**Product**
A free-standing cabinet nitrogen generator of the pressure swing adsorption (PSA) type.

**Who needs it, and why**
Electronics factories blanket their reflow ovens with nitrogen. Bottled gas is dear and runs out during shifts. They want to make it beside the oven from the compressed air they have.

**What it must deliver**
- At least 18 Nm³/h at 0.4 MPa or more
- No more than 200 ppm oxygen; gas above that must never reach the oven

**What it connects to**
- Dried air at 0.8 to 1.0 MPa, dew point -40 °C, below 30 °C, with traces of oil and dust
- Average draw up to 120 Nm³/h, peaks up to 220 Nm³/h
- Female ISO 228 ports: G1 for air, G1/2 for nitrogen
- 220 V, 50 Hz, single phase, 250 W at most

**Where it stands**
- Ventilated room, 5 to 40 °C
- Within 1,600 x 800 x 1,700 mm (length, width, height), everything that sticks out included
- No more than 750 kg, ready to run
- Two people can roll it on a level floor; a forklift can lift it

**Duty and safety**
- 8,000 hours a year; pressure vessels last ten years
- Staff can release all stored pressure without electricity
- Oxygen-rich waste gas stays away from the electrics

**Service**
- Filters are changed, and adsorbent topped up, where the machine stands

**Business**
- 150 machines a year
- Works cost no more than 12,000 euros
- Processes and suppliers are open

**Design reasoning**

**What 18 Nm³/h asks of the beds**

Carbon molecular sieve holds back oxygen under pressure and releases it when vented. I assume a yield of 130 Nm³/h per tonne, so 18 Nm³/h needs 138 kg. Two beds of 110 litres at 0.68 kg/l hold 149 kg, good for 19.4 Nm³/h. The rating I aim for is 20 Nm³/h at 100 ppm oxygen.

Each tower is fed for 50 s, then both are levelled for 6 s. A full cycle takes 112 s: 8,000 h x 3,600 / 112 = 257,000 pressure swings a year, or 2.6 million in ten years. Fatigue, not burst, governs the towers. Relief valves are set at 1.1 MPa.

**Fitting two towers into 800 mm**

| Choice | Taken | Alternative | Why it loses |
|---|---|---|---|
| Number of beds | two, in turn | one large bed | the average 100 Nm³/h of air would come in half the time, 200 Nm³/h even before the opening rush; nitrogen storage grows to about 120 litres |
| Tower diameter | 406.4 mm pipe | 323.9 mm pipe | the shell grows from 790 to about 1,300 mm, and the machine passes 1.9 m |
| Tower places | diagonal | side by side | 2 x 406.4 + 10 = 823 mm, before any cabinet wall |
| Shells | stock pipe | rolled plate | a long seam to weld and radiograph on every shell, against the cost aim |
| Valve drive | air piston | direct solenoid | it would have to pull up to 665 N through 10 mm; a piloted valve needs a 2 W coil |

Set diagonally, 9.7 mm apart, the towers take 602 mm of width and 773 mm of length. The two tanks stand in front of them on the right, with valves and filters on the left. The cabinet body is 1,400 x 650 x 1,500 mm.

**Vessels that breathe 257,000 times a year**

Tower shells are 5 mm thick: at 1.1 MPa the hoop stress is 1.1 x 401 / (2 x 5) = 44 MPa. Openings and welds are worse. The heads are therefore 8 mm, tapered 1:4 to the shell, and the neck and the emptying socket have full-penetration welds. I estimate a swing of about 50 MPa there at 0.8 MPa, still to be tested. A weld of class 71 allows 65 MPa for 2.6 million swings.

Each tank holds about 53 litres. From 0.75 down to 0.5 MPa that feeds the oven for 53 x 2.5 / 5 = 26 s, which covers the change-over.

**Keeping the sieve still**

Loose pellets grind to dust. Three springs press a plate onto each bed with about 1,780 N, and the plate follows the settling sieve down a bored neck. The lid has eight M16 bolts, 150 mm long, so that they reach their threads while the springs are still free.

Flow must not lift the bed either. A 7.2 mm feed nozzle limits the rush to about 182 Nm³/h at 0.75 MPa, and two 6 mm nozzles slow the levelling.

**Ten valves that fail shut**

Eight valves run the cycle; two choose between oven and vent. Each has an 18 mm seat and 10 mm lift. The spring holds 455 N shut. Gas at 1.0 MPa under the 20.5 mm land pushes with 330 N, so the valve stays shut without pilot air. A 50 mm piston gives 942 N at 0.5 MPa, against 665 N of spring at full lift.

An analyser samples the nitrogen tank. Bad gas goes out through a 2.8 mm nozzle that passes the rated flow, so purity is proved under load before delivery opens.

**Waste gas and electrics**

A steel partition separates a front bay 112 mm deep for the electrics. Cables pass it in glands and tubes in bulkhead unions. Exhaust enters a silencer on the deck and leaves below through 105 holes of 6 mm, about twelve times the pipe's bore area.

**Materials and processes at 150 a year**

| Pieces | Material | Process and what it asks |
|---|---|---|
| Base rails | S235 channel 100 x 40 x 5 | sawn, drilled, welded |
| Cabinet, doors, panels | DC01, mostly 1.5 mm | laser and brake; straight bends, no dies to pay off |
| Vessel shells; heads | P355 | sawn and bevelled pipe; spun |
| Valve bodies | 304 | investment cast; 1,500 a year carry a wax die, and seat and threads are machined |
| Valve cylinders, pistons, caps | 6061-T6 | turned |
| Process pipes | 304, 22 x 2 | bent at 44 mm radius, with straight ends for the nuts |
| Port blocks, pilot manifold | 6061-T6 | milled from bar |

The cost aim decides the dieless cabinet and the pipe shells. Filters, regulators, fittings, pilot solenoids, instruments, controller, room oxygen monitor, handles and casters are bought.

**Getting the cabinet over the vessels**

1. Weld and paint the base; fit the casters.
2. Weld, radiograph, pressure-test and dry the vessels; fill the towers through their necks.
3. Bolt down the towers and tanks; add pipes, valve manifolds, filters and silencer while all sides are open.
4. Lower the welded cabinet over the skid. One tower reaches 310 mm from the centreline, but the right sill's lip comes in to 301 mm, so that sill and its mullion are screwed on afterwards.
5. Fit the electrics, doors, instrument panel, side and rear panels, and last the roof hatch.
6. Test earthing and insulation, find leaks, and set the purge.

**Check against the brief**

| Target | Verdict |
|---|---|
| 18 Nm³/h, 200 ppm, 0.4 MPa | to be tested; sized for 19.4 Nm³/h at the assumed yield |
| No bad gas to the oven | to be tested; analyser, delivery and vent valves are provided |
| Air: 120 average, 220 peak | average to be tested, estimated at 100; peak about 182 by the nozzle, to be tested. Three filters in a row take the oil and dust; what gets past them is to be measured |
| Ports | met: G1 and G1/2 female |
| 220 V, 250 W | met: rated 200 W, of which the 24 V units draw 3 x 24 = 72 W, and at most 10 W for the room's oxygen monitor, 210 W in all |
| 5 to 40 °C | to be tested; a 120 mm fan airs the cabinet |
| 1,600 x 800 x 1,700 mm | met: 1,448 x 692 x 1,505 over stop guard, handles and hatch screws; the rear screws add 4 mm to the length and the door locks 1 mm to the width |
| 750 kg | met by the sum of the pieces, 675 kg, so weigh the first machine; the specified 600 kg is too low and must be corrected |
| Rolling, forklift | rolling to be tested; casters carry 250 kg each, and the rear pair sees about 210 kg each at 675 kg. Lifting to be tested; the fork runners lie 7 mm below the skirt and 58 mm above the floor, so the forks must be thinner than that |
| Ten years at 8,000 h | to be tested; depends on the full-penetration welds, and on those of the towers' flanges, lower sockets, diffusers, legs and bed supports, which have no bevels and whose fatigue must still be worked out |
| Pressure release without power | met with the oven's line open: two towers, two tanks and the short line between the nitrogen regulator and the delivery and vent valves make five closed spaces, and there are five hand cocks. A regulator may not let gas back, so the short line has a cock of its own, on a tee at the regulator's gauge port; it is reached under the regulator through the left door, and the flow valve stays open meanwhile. The outlet pipe empties to the oven, so the outlet cock is shut last |
| Waste gas off the electrics | not met yet; the exhaust is piped out below the deck, but at each edge of the partition a notch of 12 x 80 mm, for a side door's latch cam, stays open, as do gaps of about 22 x 70 mm at its four corners and slits of 2 mm along the deck and the roof. All of them must be closed, with the cams left free to turn; the bay then loses some air, so the nitrogen that leaves the analyser must be led out of it, or it gathers there and falsifies the oxygen reading, and the bay's temperature must be measured in a room at 40 °C |
| Service in place | met: filters through the left door, where the air filters' bowls need 186 mm to drop and have 190; sieve through a 550 x 810 mm roof hatch, 275 mm to each side, where the tower lids reach 262 |
| 12,000 euros | not costed; stock pipe, folded sheet and bought units serve it, but quotes must be added up before release |

Weak spots that stay open:
- No sensor watches the fan or the doors, so the room's ventilation matters; a fan with a speed signal and door switches must be wired to the controller. Leaking nitrogen can suffocate, so for the oxygen that isn't enough: a room monitor comes with each machine, at some extra cost. Below 19.5% oxygen it sounds an alarm and opens a contact in the cabinet's 220 V supply, and every valve springs shut; the contact also opens if the monitor loses power. What the vessels still hold can leak on, so people leave the room at the alarm.
- Nothing shows how far a bed has settled; the press plates are inspected yearly. At 1% the springs are down to 1,080 N, so the settling in a year must be measured to confirm that interval, or a gauge added.
- Some valve cartridges lack the 57 mm they need to come straight out, so a neighbouring filter, regulator, elbow or hand cock may have to come off first. Those valves must be moved, or the order of removal worked out for each.

The model that follows doesn't yet show what I ask for above on the partition, the fan and the doors, nor the room monitor and its contact. That holds up its release.

design.py (build123d, millimetres) builds the pieces and their assembly, and ends with product, the parts list, where each made piece names the folder of its shop programs. Part 1 of 7:

FILE: design.py
"""Cabinet PSA nitrogen generator, 20 Nm3/h at 99.99%: two sieve towers, air and nitrogen tanks, ten angle-seat valves."""
import math
from collections import defaultdict

from build123d import *


# Cabinet
WIDTH, LENGTH, HEIGHT, SKIRT_Z, CORNER_R = 650, 1400, 1500, 65, 50
SHEET, BEND_R = 1.5, 1.5
END_HALF, SIDE_HALF, MULLION_HALF = 238, 600, 52  # edges of the openings, from the middle of their wall
SILL_Z, RAIL_Z0, RAIL_Z1, HEADER_Z = 225, 915, 992, 1430
REBATE, LIP, SET_BACK, SKIRT_FLANGE = 24, 22, 4.5, 15
GAP, PAN_DEPTH = 3, 15.5  # the pan's edge squeezes the foam by 30%
FOAM, FOAM_IN, FOAM_OUT = 10, 2, 9  # seal strip: free thickness, and its edges from the edge of the opening
FIX_EDGE, FIX_HALF, FIX_HOLE, BOSS_D, BOSS_THREAD, BOSS_DRILL, SPACER_BORE = 15, 200, 6.4, 12, 13, 16, 5.5  # panel screws in the lips
PIVOT_EDGE, PIVOT_DEPTH, HINGE_PIN, HINGE_HIGH, DOOR_SWING = 11, 7, 5, 24, 120
PIVOT_HOLE, LEAF_HOLE, HINGE_W, HINGE_DEEP, HINGE_BORE, HINGE_SCREW = HINGE_PIN + 0.2, HINGE_PIN + 0.5, 10, 12, HINGE_PIN + 0.1, 4
SLOTS, SLOT_PITCH, SLOT_W, SLOT_H, SLOT_Z = 14, 32, 9, 85, 370
HANDLE_EDGE, HANDLE_W, HANDLE_H, HANDLE_PROUD, SPINDLE_UP, KEY_DOWN, LEVER_PIN = 55, 38, 160, 12, 55, 98, 16
HANDLE_CUP_W, HANDLE_CUP_H, HANDLE_SCREW = 25, 132, 72
CAM_T, CAM_W, CAM_HEEL, CAM_REACH, CAM_SQUARE, CAM_LAND, CAM_RAMP, RAMP_FROM = 6, 20, 11, HANDLE_EDGE - 6, 8.2, 4, 25, 28
HAT_W, HAT_H, HAT_BRIM, HAT_L, HAT_Z = 40, 13, 18, 770, 955  # stiffeners of the tall doors and panels
POCKET_W, POCKET_H, POCKET_BRIM, INTAKE_T, WINDOWS, WINDOW_W, WINDOW_H, WINDOW_PITCH = 456, 124, 20, 12, 4, 100, 90, 109  # intake mats behind the slots
POCKET_STUDS, POCKET_HOLE, POCKET_STUD_L = (480, 96), 7.5, 10
LABEL_W, LABEL_H, LABEL_T = 46, 20, 1
BRACKET_X, BRACKET_Y, BRACKET_T, BRACKET_W, BRACKET_DROP, BRACKET_TOE, BRACKET_HOLE = 259, 657, 5, 30, 35, 12, 10  # in the corner posts
SPLICE_L, SPLICE_W, SPLICE_T, SPLICE_Z, SPLICE_EDGE, SPLICE_PITCH, SPLICE_GAP = 60, 50, 2, (105, 187), 15, 26, 1  # the right sill and mullion screw on
LOWERING_OFF, LOWERING_CENTRED = (-10, 3, 0), 90  # the cabinet comes down so far off its place, 11 clear of vessels and pipes, until it hangs this high
RIB_Y, RIB_W, RIB_H, RIB_L = -220, 40, 15, WIDTH - 10
HATCH_W, HATCH_L, HATCH_Y, HATCH_LAP, HATCH_R = 550, 810, 230, 30, 10  # opening in the roof over both tower lids and their pipes
PANEL_PIN, PANEL_PIN_L, PANEL_PIN_HEAD, PANEL_PIN_X, PANEL_PIN_DEPTH = 5, 10, (8, 1.6), 150, 9  # the instrument panel's top is hooked into its header
PARTITION_Y, PARTITION_T = -586, 2  # its front face
FAN_X, FAN_Z, FAN_HOLES, FAN_SLOTS, FAN_SLOT, FAN_SLOT_PITCH = -135, 1290, 105, 9, (6, 92), 10
CAM_NOTCH, CAM_NOTCH_DROP, STANDOFF_HOLE, CLINCH_HOLE = (24, 80), 20, {3: 4.2, 5: 7.1}, 5.4
CLEAR = {3: 3.4, 4: 4.5, 5: 5.5, 6: 6.6, 8: 9, 10: 12, 16: 17.5}  # ISO 273 holes, by the screw's size
END_W, SIDE_W, SIDE_MID = 2 * END_HALF, SIDE_HALF - MULLION_HALF, (SIDE_HALF + MULLION_HALF) / 2
TALL_H, TALL_MID = HEADER_Z - SILL_Z, (HEADER_Z + SILL_Z) / 2
DOOR_H, DOOR_MID = RAIL_Z0 - SILL_Z, (RAIL_Z0 + SILL_Z) / 2
PANEL_H, PANEL_MID = HEADER_Z - RAIL_Z1, (HEADER_Z + RAIL_Z1) / 2
ROOF_Z, MID, BOSS_L = HEIGHT - SHEET, SHEET / 2, REBATE - 2 * SHEET

# Instrument panel
GAUGE_PITCH, GAUGE_Z, GAUGE_FLANGE, GAUGE_CASE, GAUGE_PCD = 108, 1355, 85, 63, 75
GAUGE_X = [(k - 1.5) * GAUGE_PITCH for k in range(4)]
SCALE_ARC, READINGS = 270, (0, 70, 40, 88)  # pointers, in degrees from zero
SCREEN_W, SCREEN_H, SCREEN_Z, SCREEN_PROUD = 228, 144, 1205, 6
OVERLAY_W, OVERLAY_H, DISPLAY_W, DISPLAY_H = 212, 94, 172, 86
CUTOUT_W, CUTOUT_H, SCREEN_CLAMP_X, SCREEN_LAN_X, SCREEN_SOCKET_DEPTH = 212, 130, 70, -92, 22
BUTTON_X, BUTTON_Z, BUTTON_HOLE = 54, 1050, 22.5
GUARD_D, GUARD_FLATS, GUARD_H, GUARD_GAP, GUARD_FLOOR, STOP_TRAVEL = 76, 68, 48, 36, 2, 4
GAUGE_LABEL_Z, SCREEN_LABEL_Z, LAMP_LABEL_Z, PORT_LABEL_AHEAD = 1301, 1122, 1022, 62
SEAM_PAD_X, SEAM_PAD_W, SEAM_PAD_L, SEAM_PAD_T = 210, 6, 12, GAP - 0.5  # they centre the panel in its opening
GLAND_X, GLAND_Z = 224, 172
INLET_Y, OUTLET_Y, PORT_Z, INLET_PROUD, OUTLET_PROUD = -SIDE_MID, -158, 180, 3, 10
INLET_D, OUTLET_D = 42, 32
INLET_DEEP, OUTLET_DEEP, OUTLET_BORE, INLET_AF, OUTLET_AF, PORT_FLATS, PORT_SEAL = 22, 17, 15, 36, 27, (6, 24), 2
SEAL_SEAT_D, SEAL_SEAT_DEEP, PORT_EDGE = 32.2, 1.5, 0.2  # a spot face in each block centres the DIN 7603 ring 27 x 32

# Pipe threads (ISO 228: major diameter, pitch) and cutting-ring fittings (ISO 8434-1, 22L)
G1, G34, G12, G14 = (33.249, 2.309), (26.441, 1.814), (20.955, 1.814), (13.157, 1.337)
TUBE, TUBE_BORE, TUBE_R = 22, 18, 44
STOP, INSERT, STUD, STUD_STOP, SMALL_STUD = 28, 16, 14, 17, 10  # centre to tube end, tube in the nut, thread, port face to tube end

# Base
BASE_HALF, RAIL_X, CHANNEL_W, CHANNEL_H, CHANNEL_T = 670, 245, 100, 40, 5
DECK_Z, DECK_T, PAD_W, PAD_L, PAD_T, TIE_Y = 150, 2, 110, 90, 8, 95
CASTER_Y, CASTER_HOLES, CASTER_PLATE, WHEEL_D, WHEEL_W, TREAD, TRAIL = (-615, 490), (72, 46), 4, 75, 32, 10, 30
STRAP_L, STRAP_W, STRAP_T = 200, 110, 4
RUNNER_W, RUNNER_H, RUNNER_T, RUNNER_L, RUNNER_Y = 96, 50, 3, 650, 75  # about the centre of gravity
FLOOR_SEAL_T, FLOOR_SEAL_LAP, FLOOR_SEAL_PRESS = 2, 15, 1
DRAIN, DRAIN_HOLE, DRAIN_PORTS = (-250, -440), 16.5, (24, 8, -8, -24)
WELD_PILOT = 2.5  # hole for a DIN 929 weld nut, over its thread
FRAME_Z = DECK_Z - DECK_T
CASTER_H = FRAME_Z - CHANNEL_H - PAD_T
MEMBER_Y = (CHANNEL_W / 2 - BASE_HALF, TIE_Y, CASTER_Y[1], BASE_HALF - CHANNEL_W / 2)

# Vessels
TOWER_D, TOWER_T, TOWER_Z, TOWER_L, TOWER_BOLT_R = 406.4, 5, 365, 790, 172
TANK_D, TANK_T, TANK_Z, TANK_L, TANK_BOLT_R = 273, 4, 320, 850, 130
TOWER_A, TOWER_B, AIR_TANK, GAS_TANK = (-89, 98), (107, 465), (160, -430), (163, -145)
TOWER_LEGS, TANK_LEGS, TANK_EYES = (45, 135, 225, 315), (60, 180, 300), (45, 225)
HEAD_FORM = {TOWER_D: (0.8, 0.154, 25), TANK_D: (1, 0.1, 20)}  # DIN 28013 and DIN 28011: crown and knuckle radius in diameters, straight rim
HEAD_T, HEAD_TAPER = 8, 4  # the towers' heads, sized for fatigue: each cycle to 0.8 MPa is 50 MPa at the neck's weld, and less at their other welds
ROOT_FACE, SEAM_BEVEL, NECK_ROOT, NECK_BEVEL = 1, {TOWER_D: 30, TANK_D: 50}, 2, 35  # edges of the full-penetration welds: a V on the towers, a single bevel on the tanks
LEG_W, LEG_T, LEG_IN, FOOT_L, FOOT_W, FOOT_T, EYE_R, EYE_W, EYE_UP, EYE_D = 50, 8, 20, 90, 30, 6, 85, 40, 32, 18
SOCKET_D, SOCKET_L, SOCKET_OUT, LOW_SOCKET_Z, LOW_SOCKET_ANGLE, AIR_OUT_Z = 40, 30, 18, 400, 215, 745
NECK_D, NECK_T, NECK_Z, NECK_L, EMPTYING_Z, EMPTYING_ANGLE = 216, 10, 1244, 150, 425, 135  # the neck's wall reinforces the opening
EMPTYING_BEVEL_D = 46  # 90 degree countersink, the bevel of the emptying socket's full-penetration weld
NECK_SPIGOT, NECK_PLAY, NECK_LEDGE, NECK_LEAD, PRESS_PLAY, FILL_PLAY = 212, 0.2, 3, 3, 1, 0.6
FLANGE_D, FLANGE_T, FLANGE_PCD, FLANGE_BOLTS, FLANGE_M, FLANGE_Z = 310, 22, 275, 8, (16, 2), 1378
LID_RING, LID_GROOVE_W, LID_GROOVE_H, LID_WASHER_T = (230, 5), 6.6, 3.8, 3  # ISO 3601-2 face groove; the lid is bolted metal to metal
RING_D, RING_T, GRID_D, GRID_T, MESH_T, MAT_Z, MAT_T, PRESS_T = 360, 6, 346, 5, 1, 350, 10, 5
HAND_HOLE, COVER_PLAY, COVER_MESH, COVER_LEDGE = 160, 2, 180, (190, 140)
BED_TOP, HOLD_R, LID_PORT_R, SPRING_SEAT, GUIDE_L, DIFFUSER_AF, DIFFUSER_H, DIFFUSER_T = 1326, 62, 56, 4, 54, 100, 24, 3
RING_W, GRID_HOLE, GRID_PITCH, GRID_RINGS, COVER_RINGS, GUIDE_D, GUIDE_T = 20, 10, 30, (4, 5), (1, 2), 45, 2
PRESS_HOLES = [(20, 90), (40, 90), (60, 75), (60, 105), (80, 68), (80, 90), (80, 112)]  # radius and angle, in each third of the plate
VANE_FROM, VANE_TO = -22, 14
MANIFOLD_W, MANIFOLD_H, MANIFOLD_PORT, MANIFOLD_BORE, MANIFOLD_TAP, MANIFOLD_DRILL = 40, 44, 20, 11.8, 13, 17
LID_Z, TOP_SEAM_Z = FLANGE_Z + FLANGE_T, TOWER_Z + TOWER_L
BED_Z = MAT_Z + MAT_T
PRESS_Z = BED_TOP + MAT_T + MESH_T
BED_SPRING = dict(wire=5, outer=60, active_coils=6, free_length=155, fitted_length=LID_Z + SPRING_SEAT - PRESS_Z - PRESS_T)  # three give 1780 N, and 1080 N once the bed has settled by 1%
TOWER_BORE, HEAD_BORE, NECK_BORE, SPRING_SEAT_D = TOWER_D - 2 * TOWER_T, TOWER_D - 2 * HEAD_T, NECK_D - 2 * NECK_T, BED_SPRING["outer"] + 2

# Angle-seat valve; heights run along the stem from the seat
VALVE_HALF, VALVE_STOP, VALVE_D, VALVE_BORE, VALVE_SOCKET, VALVE_LEAN = 45, 33, 30, 19, TUBE + 0.1, 45
GATE_D, GATE_PAD = 16, 20  # pads on the body's flanks, where the casting is gated
VALVE_BOSS, CHAMBER_D, SEAT_D, SEAT_WEB, LIFT, STEM_D, STEM_HOLE = 37, 28.5, 18, 4, 10, 10, 10.5
DISC_D, DISC_T, DISC_STUD, HOLDER_TOP, STEM_Z, STEM_TOP, SMALL_TAP, SMALL_DRILL = 24, 3, 8.5, 25, 16, 128, 11, 14
DISC_LAND, DISC_RELIEF, INDICATOR_TAP, INDICATOR_DRILL = 20.5, 1, 15, 18
BOSS_TOP, BONNET_Z, BONNET_AF, PACKING_Z, CYLINDER_Z, BONNET_TOP, PACKING_TOP, FLOOR_Z = 48, 36, 36, 61, 70, 81.5, 82, 90
BUSH_D, BUSH_L, BUSH_DRILL, BUSH_DRILL_L, PACKING_D, INDICATOR_D, INDICATOR_Z = 12, 12, 11.8, 13.5, 16, 10, 115.6
PISTON_Z, PISTON_TOP, SPIGOT_TOP, CAP_Z, CYLINDER_TOP, CAP_TOP, CAP_PINS, CAP_PIN = 92, 104, 107, 152, 158, 162, 40, 5
CYLINDER_D, CYLINDER_BORE, PILOT_Z, PILOT_R, PILOT_FACE, PILOT_SUNK, PILOT_TAP, PILOT_DEEP, PILOT_RISER, PILOT_RISER_Z = 60, 50, 78, 19, 11, 1, 7, 11, 4.2, 75
DISC_HOLE, PISTON_HOLE, RING_SEAT_D, RING_SEAT_H, CAP_BORE, CAP_VENT = 5.1, 6.1, 8.4, 2, 42, INDICATOR_D + 1
M3, M4, M5, M6, M8, BONNET_M, NECK_M, CAP_M = (3, 0.5), (4, 0.7), (5, 0.8), (6, 1), (8, 1.25), (30, 1.5), (22, 1.5), (54, 1.5)
VALVE_SPRING = dict(wire=4.5, outer=40, active_coils=4.5, free_length=70, fitted_length=CAP_Z - PISTON_TOP)  # 455 N shut, 665 N open
PACKING_SPRING = dict(wire=1.5, outer=15, active_coils=3, free_length=18, fitted_length=11)
V_RINGS, V_PITCH, V_LIPS, ROD_RING, ROD_SEAT_D, ROD_SEAT_H, ROD_SEAT_Z, WEEP_D, WEEP_Z = 2, 3, (4.7, 8.1), (STEM_D, 2), 13.3, 2.6, 86, 2.5, 84
BONNET_NECK, HOLDER_NECK, HOLDER_RIM, HOLDER_CONE, PISTON_RING, RING_GROOVE, SPIGOT_D, CAP_SKIRT = 28, 12, 6, 10, (44, 3.5), 4.6, 29, 48
STEM_KEY, STEM_KEY_DEEP, STEM_KEY_DRILL, HOLDER_AF, HOLDER_FLATS, CYLINDER_AF, CYLINDER_FLATS, CAP_THREAD_Z = 3, 4, 5, 10, (17, HOLDER_TOP), 55, (CYLINDER_Z, 88), 130
V_Z = PACKING_Z + PACKING_SPRING["fitted_length"] + 1  # lips of the lowest V-ring
BONNET_SEAT, HEX_TOP, BODY_TAP_Z, CAP_RELIEF_Z = BOSS_TOP + 1, BOSS_TOP + 10, BONNET_Z - 2.5, CAP_THREAD_Z - 5

# Check valve, which opens at 0.01 MPa; heights run against the flow from the shoulder of its stud
CHECK_AF, CHECK_SOCKET, CHECK_ROOM, CHECK_WEB, CHECK_GUIDE, CHECK_LIFT = 36, 16, 19, (-7, 1), 6, 3
CHECK_HOLES, CHECK_HOLE, CHECK_PCD = 8, 3.5, 14
POPPET_D, POPPET_T, POPPET_TOP, POPPET_TAP, POPPET_DRILL, FACING_T = 21, 3, 11, 8, 10, 1.5
COLLAR_D, COLLAR_T, COLLAR_SKIRT, COLLAR_HOLE = 11, 1.5, 7.8, 3.2
CHECK_SPRING = dict(wire=0.6, outer=9.6, active_coils=5, free_length=18, fitted_length=POPPET_TOP - CHECK_WEB[1])

# Purge valve, set one turn open, where it passes 3 Nm3/h; heights run along the needle from the pipe's axis
PURGE_W, PURGE_TOP, PURGE_TAP, PURGE_ROOM, PURGE_PORT, PURGE_OFFSET, ORIFICE_D, ORIFICE_Z = 32, 24, 12, 14.5, 6, 5, 3, 1
PURGE_M, PURGE_AF, PURGE_FOOT, PURGE_SEAT, PURGE_BORE, BACK_SEAT_Z, LOCK_NUT_Z, LOCK_NUT_H = (16, 1.5), 22, 15, 25.5, 10, 31, 41, 4
NEEDLE_M, NEEDLE_D, NEEDLE_PLAY, NEEDLE_CONE, NEEDLE_SLOPE, NEEDLE_SET, NEEDLE_LAND, NEEDLE_RING = (8, 1), 6, 0.04, (-3, 4), 0.1, 1, (17, 27), (7.5, 1.5)
HUB_D, HUB_Z, HUB_L, HANDWHEEL_D, HANDWHEEL_T, SPOKES, SPOKE_HOLE, SPOKE_R = 18, 49, 8, 50, 5, 5, 11, 16
BLEED_X, BLEED_TAP, BLEED_DRILL = 21, 12, 15  # a G1/4 tapping into each port, for that tower's bleed cock
NEEDLE_RING_Z, HANDWHEEL_TOP = sum(NEEDLE_LAND) / 2, HUB_Z + HUB_L + HANDWHEEL_T

# Pilot manifold: supply gallery below, exhaust gallery above, and between them a working port for each solenoid
ISLAND_Y, ISLAND_Z, ISLAND_L, ISLAND_W, ISLAND_T, ISLAND_PITCH, ISLAND_HOLES, ISLAND_HOLE = -430, 855, 190, 50, 40, 16, 176, 5.5
GALLERY_Y, GALLERY_Z, GALLERY_PORT, WORK_PORT, WORK_Z, PILOT_FITTING_L = 12, 24, 3, 4, 9, 18
SOLENOID_W, SOLENOID_T, SOLENOID_H, SOLENOID_PLUG, SOLENOID_SEAL, SOLENOID_SCREW_Y, SOLENOID_TAP, SOLENOID_DRILL = 15, 12, 38, 8, 0.5, 21, 9, 11

# Manifolds, filter trains and stand
RACK_X, RUNG_MID, STUB_L, RISER_Y, CROSS_Y = -50, -365, 54, -138, 280  # a stub leaves both its nuts room to run off their threads
LOW_Z, HIGH_Z = 190, 840  # bottom headers of the lower and the upper manifold
TRAIN_X, TRAIN_FRONT, AIR_TRAIN_Z, GAS_TRAIN_Z, OUTLET_X = -250, -549, 700, 1200, -165
FILTER_W, REGULATOR_W, METER_W, THROTTLE_W, THROTTLE_TOP, NIPPLE_HEX, TRAIN_SCREW_Y, TRAIN_SCREW_Z = 96, 70, 76, 58, 45, 8, 25, 14
AIR_BOWL, DUST_BOWL, BOWL_M, BOWL_Z, KNOB_Z, REGULATOR_HALF = 215, 135, 90, -38, 64, 33
FILTER_BODY, BOWL_BORE, BOWL_SUMP, ELEMENT_D, ELEMENT_CORE = 88, 80, 43, 72, 48  # an element 72 x 190 passes 190 Nm3/h, more than the feed nozzle can draw
TRAIN_SLOT, TRAIN_WASHER_T = 18, 1.6  # each of a train's three nipples may stand out by a pitch, 1.8, once its unit is upright: the slots take 5.7 either way
POST, ARM, POST_X, ARM_Z, PLATE_T, STAND_FOOT_T, STAND_BOLT = 40, 30, -4, (745, 1360), 6, 8, 36
POST_WALL, ARM_WALL, CLAMP_OFF, CLAMP_HOLES, CLAMP_PLATE_T = 4, 3, 160, 33, 8
STAND_FOOT, CLAMP_PLATE, CLAMP_SEAT = (56, 96), (54, 30), 5
FILTER_PLATE = [(-167, -41), (225, -41), (225, -5), (40, 25), (40, 135), (-167, 135)]  # corners, from the middle of the arm
PRODUCT_PLATE = [(-155, -165), (-57, -165), (22, -22), (22, 22), (-30, 22), (-155, -125)]
BLOCK_X, BLOCK_Y, BLOCK_H, BLOCK_BOLT, BLOCK_HOLE, BLOCK_BORE, BLOCK_TAP, BLOCK_DRILL, BLOCK_FLOOR, BLOCK_EDGE = 50, 75, 68, 28, 9, 24.5, 17, 21, 15, 0.5
INLET_BLOCK_Y, INLET_BLOCK_H, INLET_BLOCK_BOLTS, INLET_BLOCK_DRILL = 100, 50, (-32, -54), 51
SILENCER_X, SILENCER_Y, SILENCER_Z, SILENCER_W, SILENCER_L, SILENCER_T = -140, -320, 215, 100, 210, 3
SILENCER_BOLT_X, SILENCER_BOLT_Y, HOOD_BEVEL, VENT_D, VENT_PITCH, VENTS, PACKING_BORE = 40, 18, 20, 6, 12, (7, 15), 50
SAMPLE_L, SAMPLE_PORT, SAMPLE_TAP, ANALYSER_X, ANALYSER_W = 40, 56, 6, 90, 90  # sample regulator, and the analyser with its inlet over the plate
VENT_ORIFICE, FEED_ORIFICE, EQUALISER_ORIFICE, NOZZLE_T, NOZZLE_BORE = 2.8, 7.2, 6, 3, 16
METER_TOP, TRANSMITTER_L, SWITCH_L, FITTING_L, BOWL_TIP = 66, 62, 52, 16, 18
BLEED_BALL_Z, BLEED_L = 12, 34  # a bleed cock's ball, from its port, and its length
BLEED_TEE_L, BLEED_TEE_W, BLEED_TEE_Z, BLEED_TEE_LEG = 24, 18, 12, 22  # tee on the nitrogen regulator: length, width, and its branch's height and reach
DRAIN_COIL, DRAIN_COIL_X = (38, 30), 33  # it swings inside the tank's legs as the valve is screwed in
DRAIN_PORT_Z, DRAIN_TURN = 32, 150  # so turned, its socket and its outlet look out between two legs
PILOT_OUT, PILOT_LEG, SUPPLY_OUT, SUPPLY_LEG = 8, 16, 15, 20  # push-in elbows
VALVE_OFF = STOP + STUB_L + VALVE_STOP
RUNG_L, RUNG_PITCH, LONG_STUB_L = 4 * VALVE_OFF, 2 * STOP + STUB_L, STUB_L + VALVE_OFF
RUNG_Y = [RUNG_MID + k * RUNG_PITCH for k in (-1, 0, 1)]
FEED_Z, PRODUCT_Z, TOP_PIPE_Z = LOW_Z + RUNG_L / 2, HIGH_Z + RUNG_L / 2, LID_Z + FLANGE_T + STOP
PLATE_X = TRAIN_X + FILTER_BODY / 2
AIR_REGULATOR_Y = TRAIN_FRONT + STOP + REGULATOR_W / 2
AIR_FILTER_Y = [TRAIN_FRONT + STOP + REGULATOR_W + k * (FILTER_W + NIPPLE_HEX) - FILTER_W / 2 for k in (3, 2, 1)]
TRAIN_REAR = AIR_FILTER_Y[0] + FILTER_W / 2 + STOP
DUST_FILTER_Y = TRAIN_FRONT + STOP + FILTER_W / 2
GAS_REGULATOR_Y = DUST_FILTER_Y + (FILTER_W + REGULATOR_W) / 2 + NIPPLE_HEX
METER_Y = GAS_REGULATOR_Y + (REGULATOR_W + METER_W) / 2 + NIPPLE_HEX
THROTTLE_Y = METER_Y + (METER_W + THROTTLE_W) / 2
DELIVERY_Y = THROTTLE_Y + THROTTLE_W / 2 + STUD_STOP + STUB_L + STOP
SOCKET_R, SEAL_SEAT_X = TANK_D / 2 + SOCKET_OUT, SEAL_SEAT_DEEP - BLOCK_X / 2
CHECK_L = GAS_TANK[0] - SOCKET_R - PORT_SEAL - STOP - RACK_X

# Electrics
BACKPLATE_W, BACKPLATE_H, BACKPLATE_T, BACKPLATE_HOLES, STANDOFF = 420, 630, 2, (390, 610), 10
DIN_L, DIN_Z, DIN_HOLES = 320, (772, 614, 340), 300  # EN 60715 35 x 7.5
END_BRACKET_W, END_BRACKET_H, END_BRACKET_DEPTH = 6, 48, 35
DUCT_Z, DUCT_W, DUCT_H, DUCT_T, DUCT_PITCH, DUCT_BARB = (850, 694, 534, 398), 25, 40, 1.5, 15, 0.5
UPRIGHT_X, UPRIGHT_W, UPRIGHT_L, UPRIGHT_HOLES, RISER_Z, RISER_L, RISER_HOLES = 183, 40, 590, 520, 1080, 350, 100  # ducts beside the rails, and above the plate
BOARD_W, BOARD_H, BOARD_T, BOARD_R, BOARD_Z, BOARD_EDGE, PLUG_Y, PLUG_H = 160, 80, 1.6, 2, 466, 5, 26, 17
PLUGS = {"supply": (-60, PLUG_Y), "inputs": (15, PLUG_Y), "pilots": (0, -PLUG_Y), "drain": (60, -PLUG_Y)}
FUSE_X, FUSE_Y, FUSE_PINS = -69, 17, 22.5  # first pin of the 5 x 20 fuse holder, and the span of its pins
HANGER_Y, HANGER_DROP, HANGER_W, HANGER_L, HANGER_BRIM, HANGER_TIES = -380, 29, 44, 120, 15, 90
BACKPLATE_Y = PARTITION_Y + PARTITION_T - STANDOFF - BACKPLATE_T  # its front face

# Wiring and small tubes
HOSE_D, THICK_D, THIN_D, PATCH_D, FAN_LEAD_D, BOND_D = 6, 8, 5, 5.5, 4, 3.7  # tube; mains lead and pilot cable; the other cables; patch cable; fan's lead; earth wire
BRIDGE_L, BRIDGE_W, BRIDGE_T, BRIDGE_SPAN = 36, 12, 1, 10  # each foot takes a 5 mm spot weld
BRIDGE_H = {"Tie bridge": 5, "Tall tie bridge": 15}  # the tall ones keep cables from drumming on the outer sheets
TIE_SLOT, TIE_SLOT_PITCH = (3, 7), 9  # a pair of slots for each cable tie
POLE_PITCH, POLE_D, POLE_DEEP, POLE_DEPTH, POLE_TIER = 5, 3.8, 8, 18, 8  # wire entries of the rail units, the first tier so far off the plate
RJ45, PANEL_PLUG, SCREEN_PLUG, PILOT_PLUG = (11.9, 6.9, 13), (46, 15.2, 8), (15.5, 15.2, 8), (7.5, 5.9, 5)  # sockets, wide, high, deep: 8P8C, 9 and 3 ways of 5.08, JST XH
LAN_X, LAN_DEPTH, PANEL_PLUG_DEPTH = -131, 52, 50
M12, M12_L, M12_BORE = (12, 1), 10, 8.5  # IEC 61076-2-101 plug base, A-coded
UNION_M, UNION_OUT, UNION_THREAD, UNION_GRIP, UNION_BESIDE, UNION_Z = (14, 1), 13, 22, 15, GAUGE_PITCH / 2, ROOF_Z - HANGER_DROP - HOSE_D / 2
GLANDS = {"pilots": (-274, 823), "flowmeter": (-215, 1380), "fan": (-276, 1460), "transmitter": (276, 1419), "switch": (276, 1385), "drain": (45, 204)}  # in the partition
UNIONS = {name: (x + UNION_BESIDE, UNION_Z) for name, x in zip(("air", "tower A", "tower B", "nitrogen"), GAUGE_X)} | {"sample": (32, 1250)}
LOOM_BAR_D, LOOM_BAR_R, LOOM_BAR_Y, LOOM_D = 6, 12, (-530, -330), 9  # under the solenoids' plugs
TUBE_RAIL_X, TUBE_RAIL_H, TUBE_RAIL_T, TUBE_RAIL_END = -147, 24, 3, 12
TUBE_LANES = {"feed": -518, "lower equaliser": -402, "exhaust": -322}  # where the pilot tubes cross the rail on their way down
CLIP_REACH, CLIP_W, CLIP_T = 13, 12, 1.5  # P-clips of the two thick cables and the instrument panel's wires
SADDLE_W, SADDLE_LEG, SADDLE_T, SADDLE_H = 10, 10, 1.5, 5  # clips that hold cables off the mounting plate's edge

CUT = Mode.SUBTRACT
X, Y, Z = Vector(1, 0, 0), Vector(0, 1, 0), Vector(0, 0, 1)
CENTRE = [(0, 0)]
ALONG_Y = Plane(origin=(0, 0, 0), x_dir=(1, 0, 0), z_dir=(0, 1, 0))


# ---------------------------------------------------------------- sketches and features

def polar(r, angle, about=(0, 0)):
    return about[0] + r * math.cos(math.radians(angle)), about[1] + r * math.sin(math.radians(angle))


def ring(r, count, start=0, about=(0, 0)):
    return [polar(r, start + 360 * k / count, about) for k in range(count)]


def row(count, pitch, y=0):
    return [((k - (count - 1) / 2) * pitch, y) for k in range(count)]


def corners(w, h, about=(0, 0)):
    return [(about[0] + i * w / 2, about[1] + j * h / 2) for i in (-1, 1) for j in (-1, 1)]


def rounded(points, radii):
    """Lines through the points, with an arc at each inner point."""
    points = [Vector(*p) for p in points]
    edges, last = [], points[0]
    for before, corner, after, r in zip(points, points[1:], points[2:], radii):
        a, b = (before - corner).normalized(), (after - corner).normalized()
        half = math.radians(a.get_angle(b)) / 2
        start, end = corner + a * (r / math.tan(half)), corner + b * (r / math.tan(half))
        crest = corner + (a + b).normalized() * (r / math.sin(half) - r)
        edges += [Edge.make_line(last, start), Edge.make_three_point_arc(start, crest, end)]
        last = end
    return [*edges, Edge.make_line(last, points[-1])]


def folded(points, t=SHEET, radii=None, plane=Plane.XY):
    """Section of a folded sheet, from its middle line and its inside radii."""
    points = [Vector(*p) for p in points]
    radii = radii or [t] * (len(points) - 2)
    normals = [Z.cross(b - a).normalized() for a, b in zip(points, points[1:])]
    mitres = [normals[0], *((a + b) / (1 + a.dot(b)) for a, b in zip(normals, normals[1:])), normals[-1]]
    turns = [a.cross(b).Z for a, b in zip(normals, normals[1:])]
    edges, faces = [], []
    for side in (1, -1):
        faces.append([p + m * (side * t / 2) for p, m in zip(points, mitres)])
        edges += rounded(faces[-1], [r if turn * side > 0 else r + t for r, turn in zip(radii, turns)])
    edges += [Edge.make_line(faces[0][k], faces[1][k]) for k in (0, -1)]
    return plane * Face(Wire(edges))


def outline(points, plane=Plane.XY):
    return plane * Face(Wire.make_polygon([Vector(*p) for p in points]))


def fold(points, start, end, plane=Plane.XY, t=SHEET, radii=None):
    """Folded sheet between two heights over the plane."""
    extrude(folded(points, t, radii, plane.offset(start)), end - start, dir=plane.z_dir)


def prism(points, start, end, plane=Plane.XY, mode=Mode.ADD):
    extrude(outline(points, plane.offset(start)), end - start, dir=plane.z_dir, mode=mode)


def turned(points, plane=Plane.XY, mode=Mode.ADD):
    """A profile of (radius, height), revolved about the plane's normal."""
    revolve(plane * outline(points, Plane.XZ), Axis(plane.origin, plane.z_dir), mode=mode)


def rod(d, start, end, plane=Plane.XY, at=CENTRE, mode=Mode.ADD):
    with BuildSketch(plane.offset(start)) as sketch:
        with Locations(*at):
            Circle(d / 2)
    extrude(sketch.sketch, end - start, dir=plane.z_dir, mode=mode)


def hole(d, start, end, plane=Plane.XY, at=CENTRE):
    rod(d, start, end, plane, at, CUT)


def tapped_hole(size, mouth, thread, drilled, plane=Plane.XY, at=CENTRE):
    """A blind thread and its tap drill, so far along the plane's normal from the mouth."""
    hole(size[0], mouth, mouth + thread, plane, at)
    hole(size[0] - size[1], mouth, mouth + drilled, plane, at)


def slab(w, h, start, end, plane=Plane.XY, at=CENTRE, r=0, mode=Mode.ADD):
    with BuildSketch(plane.offset(start)) as sketch:
        with Locations(*at):
            RectangleRounded(w, h, r) if r else Rectangle(w, h)
    extrude(sketch.sketch, end - start, dir=plane.z_dir, mode=mode)


def slots(w, h, start, end, plane=Plane.XY, at=CENTRE, angle=90):
    with BuildSketch(plane.offset(start)) as sketch:
        with Locations(*at):
            SlotOverall(h, w, rotation=angle)
    extrude(sketch.sketch, end - start, dir=plane.z_dir, mode=CUT)


def tie_slots(start, end, at):
    """For ties round what runs along y."""
    slots(*TIE_SLOT, start, end, at=[(x + s * TIE_SLOT_PITCH / 2, y) for x, y in at for s in (-1, 1)])


def hexagon(flats, start, end, plane=Plane.XY, mode=Mode.ADD):
    prism(ring(flats / math.sqrt(3), 6), start, end, plane, mode)


def spanner_flats(across, d, start, end):
    """Two flats on a round of diameter d, facing along y."""
    slab(d, d, start, end, at=[(0, s * (across + d) / 2) for s in (-1, 1)], mode=CUT)


def plug_socket(size, mouth, x=0):
    slab(*size[:2], -size[2], 0, mouth, [(x, 0)], mode=CUT)
    if size == RJ45:
        slab(6.2, 6, -size[2], 0, mouth, [(x, size[1] / 2)], mode=CUT)  # for the latch


def m12_base(face):
    rod(M12[0], 0, M12_L, face)
    hole(M12_BORE, 1, M12_L, face)


def sleeve(outer, inner, start, end):
    """A plain disc, ring or tube along z."""
    with BuildPart() as part:
        rod(outer, start, end)
        if inner:
            hole(inner, start, end)
    return part.part


def stud_profile(size, tip, shoulder):
    """An outside thread, from the chamfer at its tip to the relief at its shoulder."""
    r, way = size[0] / 2, math.copysign(1, shoulder - tip)
    deep, wide = round(0.75 * size[1], 1), math.ceil(15 * size[1]) / 10
    return [(r - deep, tip), (r, tip + way * deep), (r, shoulder - way * (wide + deep)), (r - deep, shoulder - way * wide), (r - deep, shoulder)]


def socket_profile(size, mouth, floor):
    """An inside thread, from the chamfer at its mouth to the relief at its floor."""
    r, way = size[0] / 2, math.copysign(1, floor - mouth)
    end = floor - way * math.ceil(1.5 * size[1])
    return [(r + 0.3, mouth), (r, mouth + way * 0.3), (r, end), (r + 0.25, end), (r + 0.25, floor)]


def hex_profile(flats, start, end):
    """What is turned on hexagon bar: the chamfers of its corners."""
    land, corner = flats / 2 - 0.2, flats / math.sqrt(3) + 0.2
    return [(land, start), (corner, start + 1.5), (corner, end - 1.5), (land, end)]


def mirrored(piece):
    with BuildPart() as part:
        mirror(piece, Plane.YZ)
    return part.part


# ---------------------------------------------------------------- cabinet
# Rails, doors and instruments are drawn as seen from outside: x to the right, y up, z out of the wall.

def post(end_openings):
    """Corner post about the corner's sharp edge: the end wall runs along +x, the side wall along +y."""
    end, side = WIDTH / 2 - END_HALF, LENGTH / 2 - SIDE_HALF
    with BuildPart() as part:
        fold([(end - SET_BACK, MID), (MID, MID), (MID, side - SET_BACK)], SKIRT_Z, ROOF_Z, radii=[CORNER_R - SHEET])
        for z0, z1 in end_openings:
            fold([(end - SET_BACK, MID), (end - MID, MID), (end - MID, REBATE - MID), (end + LIP, REBATE - MID)], z0, z1)
        fold([(MID, side - SET_BACK), (MID, side - MID), (REBATE - MID, side - MID), (REBATE - MID, side + LIP)], SILL_Z, HEADER_Z)
    return part.part


def make_front_left_post():
    return post([(SILL_Z, RAIL_Z0), (RAIL_Z1, HEADER_Z)])


def make_front_right_post():
    return mirrored(make_front_left_post())


def make_rear_right_post():
    return post([(SILL_Z, HEADER_Z)])


def make_rear_left_post():
    return mirrored(make_rear_right_post())


def rebate(edge, way):
    """Middle line of the return and lip at the edge of an opening that lies toward way."""
    return [(edge - way * MID, -MID), (edge - way * MID, MID - REBATE), (edge + way * LIP, MID - REBATE)]


SILL_LINE = [(SKIRT_Z + MID, -SKIRT_FLANGE), (SKIRT_Z + MID, -MID), *rebate(SILL_Z, 1)]
HEADER_LINE = [(ROOF_Z, -MID), *rebate(HEADER_Z, -1)]
RAIL_LINE = [*rebate(RAIL_Z0, -1)[::-1], *rebate(RAIL_Z1, 1)]
PANEL_PINS = row(2, 2 * PANEL_PIN_X, PANEL_PIN_DEPTH)


def rail(line, half, screws=(), pivot=None, ports=(), mullion_z=None, pins=()):
    """Sill, header or middle rail; its lip stops short of the lips of the uprights."""
    with BuildPart() as part:
        fold(line, -half - SET_BACK, half + SET_BACK, Plane.YZ)
        slab(2 * LIP + 1, 2 * HEIGHT, -REBATE, SET_BACK - REBATE, at=[(-half, 0), (half, 0)], mode=CUT)
        if mullion_z:
            slab(2 * (MULLION_HALF + LIP) + 1, 2 * HEIGHT, -REBATE, SET_BACK - REBATE, mode=CUT)
            slab(2 * (MULLION_HALF - SET_BACK), 2 * SET_BACK, -REBATE, 0, at=[(0, mullion_z)], mode=CUT)
        if screws:
            hole(FIX_HOLE, -REBATE, SHEET - REBATE, at=screws)
        if pivot:
            hole(PIVOT_HOLE, pivot[1] - 2, pivot[1] + 2, ALONG_Y, [(pivot[0], PIVOT_DEPTH)])
        if pins:
            hole(LEAF_HOLE, HEADER_Z, HEADER_Z + SHEET, ALONG_Y, pins)
        for d, at in ports:
            hole(d, -SHEET, 0, at=[at])
    return part.part


def screw_pair(middle, z):
    return [(middle - FIX_HALF, z), (middle + FIX_HALF, z)]


def make_front_sill():
    return rail(SILL_LINE, END_HALF, pivot=(END_HALF - PIVOT_EDGE, SILL_Z), ports=[(16.2, (GLAND_X, GLAND_Z))])


def make_rear_sill():
    return rail(SILL_LINE, END_HALF, screw_pair(0, SILL_Z + FIX_EDGE))


def make_end_header():
    return rail(HEADER_LINE, END_HALF, screw_pair(0, HEADER_Z - FIX_EDGE), pins=PANEL_PINS)


def make_front_rail():
    return rail(RAIL_LINE, END_HALF, screw_pair(0, RAIL_Z1 + FIX_EDGE), (END_HALF - PIVOT_EDGE, RAIL_Z0))


def side_sill(ports=()):
    return rail(SILL_LINE, SIDE_HALF, screw_pair(-SIDE_MID, SILL_Z + FIX_EDGE), (MULLION_HALF + PIVOT_EDGE, SILL_Z), ports, SILL_Z)


def make_left_sill():
    return side_sill([(INLET_D + 2, (-INLET_Y, PORT_Z)), (OUTLET_D + 2, (-OUTLET_Y, PORT_Z))])


SPLICE_HOLES = [(SPLICE_EDGE, s * SPLICE_PITCH / 2) for s in (-1, 1)]
SILL_SPLICES = [Pos(s * (SIDE_HALF + SET_BACK), z) * Rot(0, 0, 90 + 90 * s) for s in (-1, 1) for z in SPLICE_Z]
MULLION_SPLICE = Pos(0, TALL_H / 2 + SET_BACK) * Rot(0, 0, -90)


def splice_holes(*splices):
    return [tuple((where * Pos(*p)).position)[:2] for where in splices for p in SPLICE_HOLES]


def make_splice_plate():
    """About the seam: one half is spot welded inside a post or the header, the other has two clinch nuts."""
    with BuildPart() as part:
        slab(SPLICE_L, SPLICE_W, -SPLICE_T, 0, r=3)
        hole(FIX_HOLE, -SPLICE_T, 0, at=SPLICE_HOLES)
    return part.part


def make_right_sill():
    """With its mullion it is screwed in while the cabinet is welded, and is off while that is painted and lowered over the vessels."""
    whole = mirrored(side_sill())
    with BuildPart() as part:
        add(whole)
        slab(2 * SPLICE_GAP, 2 * HEIGHT, -REBATE, 0, at=row(2, 2 * (SIDE_HALF + SET_BACK)), mode=CUT)
        hole(FIX_HOLE, -SHEET, 0, at=splice_holes(*SILL_SPLICES))
    return part.part


def make_left_header():
    return rail(HEADER_LINE, SIDE_HALF, screw_pair(-SIDE_MID, HEADER_Z - FIX_EDGE), (MULLION_HALF + PIVOT_EDGE, HEADER_Z), mullion_z=HEADER_Z)


def make_right_header():
    return mirrored(make_left_header())


def mullion(gap=0, screws=()):
    """Its tongues fill the notches of sill and header; gap: what it stays clear of the header."""
    line, tongue = [*rebate(-MULLION_HALF, -1)[::-1], *rebate(MULLION_HALF, 1)], 2 * (MULLION_HALF - SET_BACK)
    with BuildPart() as part:
        fold([(x, -z) for x, z in line], -TALL_H / 2, TALL_H / 2 - gap, ALONG_Y)
        slab(tongue, 2 * SET_BACK, -SHEET, 0, at=[(0, -TALL_H / 2)])
        slab(tongue - 2 * gap, 2 * SET_BACK, -SHEET, 0, at=[(0, TALL_H / 2 - gap)])
        if screws:
            hole(FIX_HOLE, -SHEET, 0, at=screws)
    return part.part


def make_mullion():
    return mullion()


def make_right_mullion():
    return mullion(SPLICE_GAP, splice_holes(MULLION_SPLICE))


HATCH_SCREWS = [(i * (HATCH_W + HATCH_LAP) / 2, j * (HATCH_L + HATCH_LAP) / 6) for i in (-1, 0, 1) for j in (-3, -1, 1, 3) if i or abs(j) == 3]


def make_roof():
    with BuildPart() as part:
        slab(WIDTH, LENGTH, 0, SHEET, r=CORNER_R)
        slab(HATCH_W, HATCH_L, 0, SHEET, at=[(0, HATCH_Y)], r=HATCH_R, mode=CUT)
        hole(FIX_HOLE, 0, SHEET, at=[(x, HATCH_Y + y) for x, y in HATCH_SCREWS])
    return part.part


def make_roof_hatch():
    """With it off, the tower lids are unbolted and lifted out with their pipes, and the sieve is poured, from above."""
    with BuildPart() as part:
        slab(HATCH_W + 2 * HATCH_LAP, HATCH_L + 2 * HATCH_LAP, 0, SHEET, r=HATCH_R)
        hole(CLEAR[5], 0, SHEET, at=HATCH_SCREWS)
    return part.part


def make_roof_rib():
    with BuildPart() as part:
        fold([(-RIB_W / 2, -RIB_H), (-RIB_W / 2, -MID), (RIB_W / 2, -MID), (RIB_W / 2, -RIB_H)], -RIB_L / 2, RIB_L / 2, Plane.YZ)
    return part.part


def make_body_bracket():
    reach, t = LENGTH / 2 - SHEET - BRACKET_Y, BRACKET_T
    with BuildPart() as part:
        fold([(t / 2 - reach, -BRACKET_DROP), (t / 2 - reach, t / 2), (BRACKET_TOE, t / 2)], -BRACKET_W / 2, BRACKET_W / 2, Plane.YZ, t)
        hole(BRACKET_HOLE, 0, t)
    return part.part


def make_partition():
    half, t = WIDTH / 2 - REBATE, PARTITION_T
    with BuildPart() as part:
        edge, flange = half - t / 2, SIDE_HALF + PARTITION_Y - 3
        fold([(-edge, -flange), (-edge, t / 2), (edge, t / 2), (edge, -flange)], DECK_Z + 2, ROOF_Z - 2, ALONG_Y, t)
        slab(*CAM_NOTCH, -t, flange, at=[(s * half, TALL_MID + SPINDLE_UP - CAM_NOTCH_DROP) for s in (-1, 1)], r=3, mode=CUT)  # room for the cams
        hole(STANDOFF_HOLE[5], -t, 0, at=corners(*BACKPLATE_HOLES, (0, DOOR_MID)))
        hole(CLINCH_HOLE, -t, 0, at=RISER_SCREWS)
        hole(16.5, -t, 0, at=[GLANDS["pilots"]])
        hole(12.5, -t, 0, at=[p for name, p in GLANDS.items() if name != "pilots"])
        hole(UNION_M[0] + 0.5, -t, 0, at=list(UNIONS.values()))
    return part.part

def pan(opening_w, opening_h):
    """The face of a door or panel and its four folded edges."""
    a, b, bend = opening_w / 2 - GAP, opening_h / 2 - GAP, SHEET + BEND_R + 0.5  # the corner reliefs stay open
    for plane, across, along, way in ((ALONG_Y, a, b, 1), (Plane.YZ, b, a, -1)):
        edge = across - MID
        fold([(-edge, way * PAN_DEPTH), (-edge, way * MID), (edge, way * MID), (edge, way * PAN_DEPTH)], bend - along, along - bend, plane)


def handle_cutout(x):
    slab(HANDLE_CUP_W, HANDLE_CUP_H, -SHEET, 0, at=[(x, 0)], r=2, mode=CUT)
    hole(CLEAR[4], -SHEET, 0, at=[(x, -HANDLE_SCREW), (x, HANDLE_SCREW)])


def make_front_door():
    with BuildPart() as part:
        pan(END_W, DOOR_H)
        handle_cutout(HANDLE_EDGE - END_HALF)
        hole(LEAF_HOLE, -DOOR_H / 2, DOOR_H / 2, ALONG_Y, [(END_HALF - PIVOT_EDGE, PIVOT_DEPTH)])
    return part.part


def make_left_door():
    with BuildPart() as part:
        pan(SIDE_W, TALL_H)
        handle_cutout(SIDE_W / 2 - HANDLE_EDGE)
        slots(SLOT_W, SLOT_H, -SHEET, 0, at=row(SLOTS, SLOT_PITCH, SLOT_Z - TALL_MID))
        hole(LEAF_HOLE, -TALL_H / 2, TALL_H / 2, ALONG_Y, [(PIVOT_EDGE - SIDE_W / 2, PIVOT_DEPTH)])
    return part.part


def make_right_door():
    return mirrored(make_left_door())


def make_side_panel():
    with BuildPart() as part:
        pan(SIDE_W, TALL_H)
    return part.part


def make_rear_panel():
    fan = (-FAN_X, FAN_Z - TALL_MID)
    with BuildPart() as part:
        pan(END_W, TALL_H)
        slots(*FAN_SLOT, -SHEET, 0, at=[(fan[0] + x, y) for x, y in row(FAN_SLOTS, FAN_SLOT_PITCH, fan[1])])
        hole(CLEAR[4], -SHEET, 0, at=corners(FAN_HOLES, FAN_HOLES, fan))
        hole(CLEAR[5], -SHEET, 0, at=corners(2 * FIX_HALF, TALL_H - 2 * FIX_EDGE))
    return part.part


def make_instrument_panel():
    gauges = [(x, GAUGE_Z - PANEL_MID) for x in GAUGE_X]
    with BuildPart() as part:
        pan(END_W, PANEL_H)
        hole(GAUGE_CASE + 1, -SHEET, 0, at=gauges)
        hole(CLEAR[3], -SHEET, 0, at=[p for g in gauges for p in ring(GAUGE_PCD / 2, 3, 90, g)])
        slab(CUTOUT_W, CUTOUT_H, -SHEET, 0, at=[(0, SCREEN_Z - PANEL_MID)], r=1, mode=CUT)
        hole(BUTTON_HOLE, -SHEET, 0, at=[(s * BUTTON_X, BUTTON_Z - PANEL_MID) for s in (-1, 1)])
        hole(PANEL_PIN + 0.2, PANEL_H / 2 - GAP - SHEET, PANEL_H / 2, ALONG_Y, PANEL_PINS)
    return part.part


def make_panel_pin():
    with BuildPart() as part:
        rod(PANEL_PIN, 0, PANEL_PIN_L)
        chamfer(part.edges().group_by(Axis.Z)[-1], 1)
        rod(PANEL_PIN_HEAD[0], -PANEL_PIN_HEAD[1], 0)
    return part.part


def make_seam_pad():
    with BuildPart() as part:
        slab(SEAM_PAD_W, SEAM_PAD_L, 0, SEAM_PAD_T, r=1)
    return part.part


def hat(w, h, brim, length):
    """Hat section along y, which hangs by its brims from z = 0."""
    half = [(w / 2 + brim, MID), (w / 2 - MID, MID), (w / 2 - MID, h - MID)]
    with BuildPart() as part:
        fold([*half, *((-x, y) for x, y in half[::-1])], -length / 2, length / 2, ALONG_Y)
    return part.part


def make_panel_stiffener():
    return hat(HAT_W, HAT_H, HAT_BRIM, HAT_L)


def make_mat_pocket():
    """Bolted to studs behind the door's slots, once both are painted; the mat is drawn out upward for washing."""
    deep, floor, half = INTAKE_T + SHEET, -POCKET_H / 2 - SET_BACK + MID, POCKET_W / 2 - SET_BACK
    section = hat(POCKET_W, deep, POCKET_BRIM, POCKET_H)
    with BuildPart() as part:
        add(section)
        fold([(-POCKET_H / 2, MID - deep), (floor, MID - deep), (floor, -1)], -half, half, Plane.YZ)
        slab(WINDOW_W, WINDOW_H, -deep, 0, at=row(WINDOWS, WINDOW_PITCH), r=5, mode=CUT)
        hole(POCKET_HOLE, -SHEET, 0, at=corners(*POCKET_STUDS))
    return part.part


def make_intake_mat():
    drop = SET_BACK - SHEET
    with BuildPart() as part:
        slab(POCKET_W - 2 * SET_BACK, POCKET_H + 2 * drop, -INTAKE_T, 0)
        fillet(part.edges().filter_by(Axis.X), 2)
    return part.part


def make_panel_boss():
    with BuildPart() as part:
        rod(BOSS_D, 0, BOSS_L)
        chamfer(part.edges().group_by(Axis.Z)[0], 0.5)
        tapped_hole(M5, 0, BOSS_THREAD, BOSS_DRILL)
    return part.part


def make_panel_spacer():
    return sleeve(BOSS_D, SPACER_BORE, 0, BOSS_L)


UPRIGHT_SEALS, LEVEL_SEALS = {DOOR_H: "Front seal", PANEL_H: "Instrument seal", TALL_H: "Tall seal"}, {END_W: "End seal", SIDE_W: "Side seal"}  # by the opening's size
SEAL_L = {name: h - 2 * FOAM_IN for h, name in UPRIGHT_SEALS.items()} | {name: w - 2 * FOAM_OUT for w, name in LEVEL_SEALS.items()}


def seal(name):
    """A length of foam strip, cut from the roll."""
    with BuildPart() as part:
        slab(SEAL_L[name], FOAM_OUT - FOAM_IN, 0, FOAM)
    return part.part


def make_hinge_block():  # about the pin, which runs along y
    with BuildPart() as part:
        slab(HINGE_W, HINGE_HIGH, PIVOT_DEPTH - SHEET - HINGE_DEEP, PIVOT_DEPTH - SHEET)
        hole(HINGE_BORE, -HINGE_HIGH / 2, HINGE_HIGH / 2, ALONG_Y)
        hole(HINGE_SCREW, -HINGE_DEEP, 0)
    return part.part


def make_hinge_washer():
    return sleeve(HINGE_W, PIVOT_HOLE, 0, GAP - 0.1)


def make_latch_cam():
    fall = (CAM_W - CAM_LAND) / 2 * math.tan(math.radians(CAM_RAMP))
    with BuildPart() as part:
        slab(CAM_REACH + CAM_HEEL, CAM_W, -CAM_T, 0, at=[((CAM_REACH - CAM_HEEL) / 2, 0)], r=6)
        slab(CAM_SQUARE, CAM_SQUARE, -CAM_T, 0, mode=CUT)
        for s in (-1, 1):  # ramps that draw the door onto its seal
            prism([(s * CAM_LAND / 2, 0), (s * CAM_W / 2, 0), (s * CAM_W / 2, -fall)], RAMP_FROM, HANDLE_EDGE, Plane.YZ, CUT)
    return part.part


def make_label():
    with BuildPart() as part:
        slab(LABEL_W, LABEL_H, 0, LABEL_T, r=1)
    return part.part


# Swing handle, about its spindle

def make_handle_housing():
    top, foot = HANDLE_H / 2 - SPINDLE_UP, -HANDLE_H / 2 - SPINDLE_UP
    with BuildPart() as part:
        prism([(top, 0), (top, 7), (12, 18), (0, 18), (-6, HANDLE_PROUD), (foot + 12, HANDLE_PROUD), (foot, 6), (foot, 0)], -HANDLE_W / 2, HANDLE_W / 2, Plane.YZ)
        for s in (-1, 1):
            prism([(s * HANDLE_W / 2, -4), (s * HANDLE_W / 2, -19), (s * 14, -19)], foot, top, ALONG_Y, CUT)
        slab(HANDLE_CUP_W - 0.4, HANDLE_CUP_H - 0.4, -16, 0, at=[(0, -SPINDLE_UP)], r=2)
        hole(26, 5, 20)
        hole(14.1, -16, 5)
        hole(18, -10, 20, at=[(0, -KEY_DOWN)])
        hole(4, 0, 7, at=[(0, s * HANDLE_SCREW - SPINDLE_UP) for s in (-1, 1)])
    return part.part


def make_handle_spindle():
    with BuildPart() as part:
        turned([(0, -REBATE), (9, -REBATE), (9, -16.1), (7, -16.1), (7, 5), (11, 5), (11, 6.5), (0, 6.5)])
        slab(8, 8, 0.2 - REBATE - CAM_T, -REBATE)
        slab(8, 6, 6.5, LEVER_PIN)
        rod(6, -4, 4, Plane.YZ, [(0, LEVER_PIN)])
        rod(3, -9, 9, Plane.YZ, [(0, LEVER_PIN)])
        hole(5, -REBATE - CAM_T, -REBATE + 11)
    return part.part


def make_handle_lever():
    tip = HANDLE_H / 2 + SPINDLE_UP - 8
    with BuildPart() as part:
        with BuildSketch(Plane.XY.offset(HANDLE_PROUD)):
            Circle(11)
            with Locations((0, -tip / 2)):
                Rectangle(22, tip)
        extrude(amount=9)
        fillet(part.edges().group_by(Axis.Z)[-1], 2.5)
        rod(16, -2, HANDLE_PROUD, at=[(0, -KEY_DOWN)])
        hole(15, 19, 21, at=[(0, -KEY_DOWN)])
        slab(8.2, 13, HANDLE_PROUD, LEVER_PIN + 3.3, at=[(0, 1)], mode=CUT)
        hole(3.1, -9.1, 9.1, Plane.YZ, [(0, LEVER_PIN)])
    return part.part


def make_lock_face():
    with BuildPart() as part:
        rod(15, 19, 21.5, at=[(0, -KEY_DOWN)])
        slab(2, 8, 19.5, 21.5, at=[(0, -KEY_DOWN)], mode=CUT)
    return part.part


# ---------------------------------------------------------------- instruments

def make_gauge_case():
    r = GAUGE_CASE / 2
    with BuildPart() as part:
        turned([(0, -22), (r - 2, -22), (r, -20), (r, 0), (GAUGE_FLANGE / 2, 0), (GAUGE_FLANGE / 2, 1), (GAUGE_FLANGE / 2 - 1.5, 2.5), (r + 2, 2.5),
                (r + 1.5, 6), (r, 7), (r - 3, 7), (r - 3, 6.5), (r - 1, 6.5), (r - 1, 4.5), (r - 2, 4.5), (r - 2, 1), (0, 1)])
        hexagon(17, -34, -22)
        hole(G14[0], -34, -23)
        hole(2.1, -4, 1)
        hole(CLEAR[3], 0, 2.5, at=ring(GAUGE_PCD / 2, 3, 90))
    return part.part


def make_gauge_dial():
    with BuildPart() as part:
        rod(GAUGE_CASE - 4, 1, 2)
        hole(2.1, 1, 2)
        with BuildSketch(Plane.XY.offset(2)):
            with PolarLocations(25, 33, -45, SCALE_ARC, endpoint=True):
                Rectangle(3, 0.5)
            with PolarLocations(24, 9, -45, SCALE_ARC, endpoint=True):
                Rectangle(5.5, 0.9)
        extrude(amount=-0.3, mode=CUT)
    return part.part


def make_gauge_window():
    return sleeve(GAUGE_CASE - 2, 0, 4.5, 6.5)
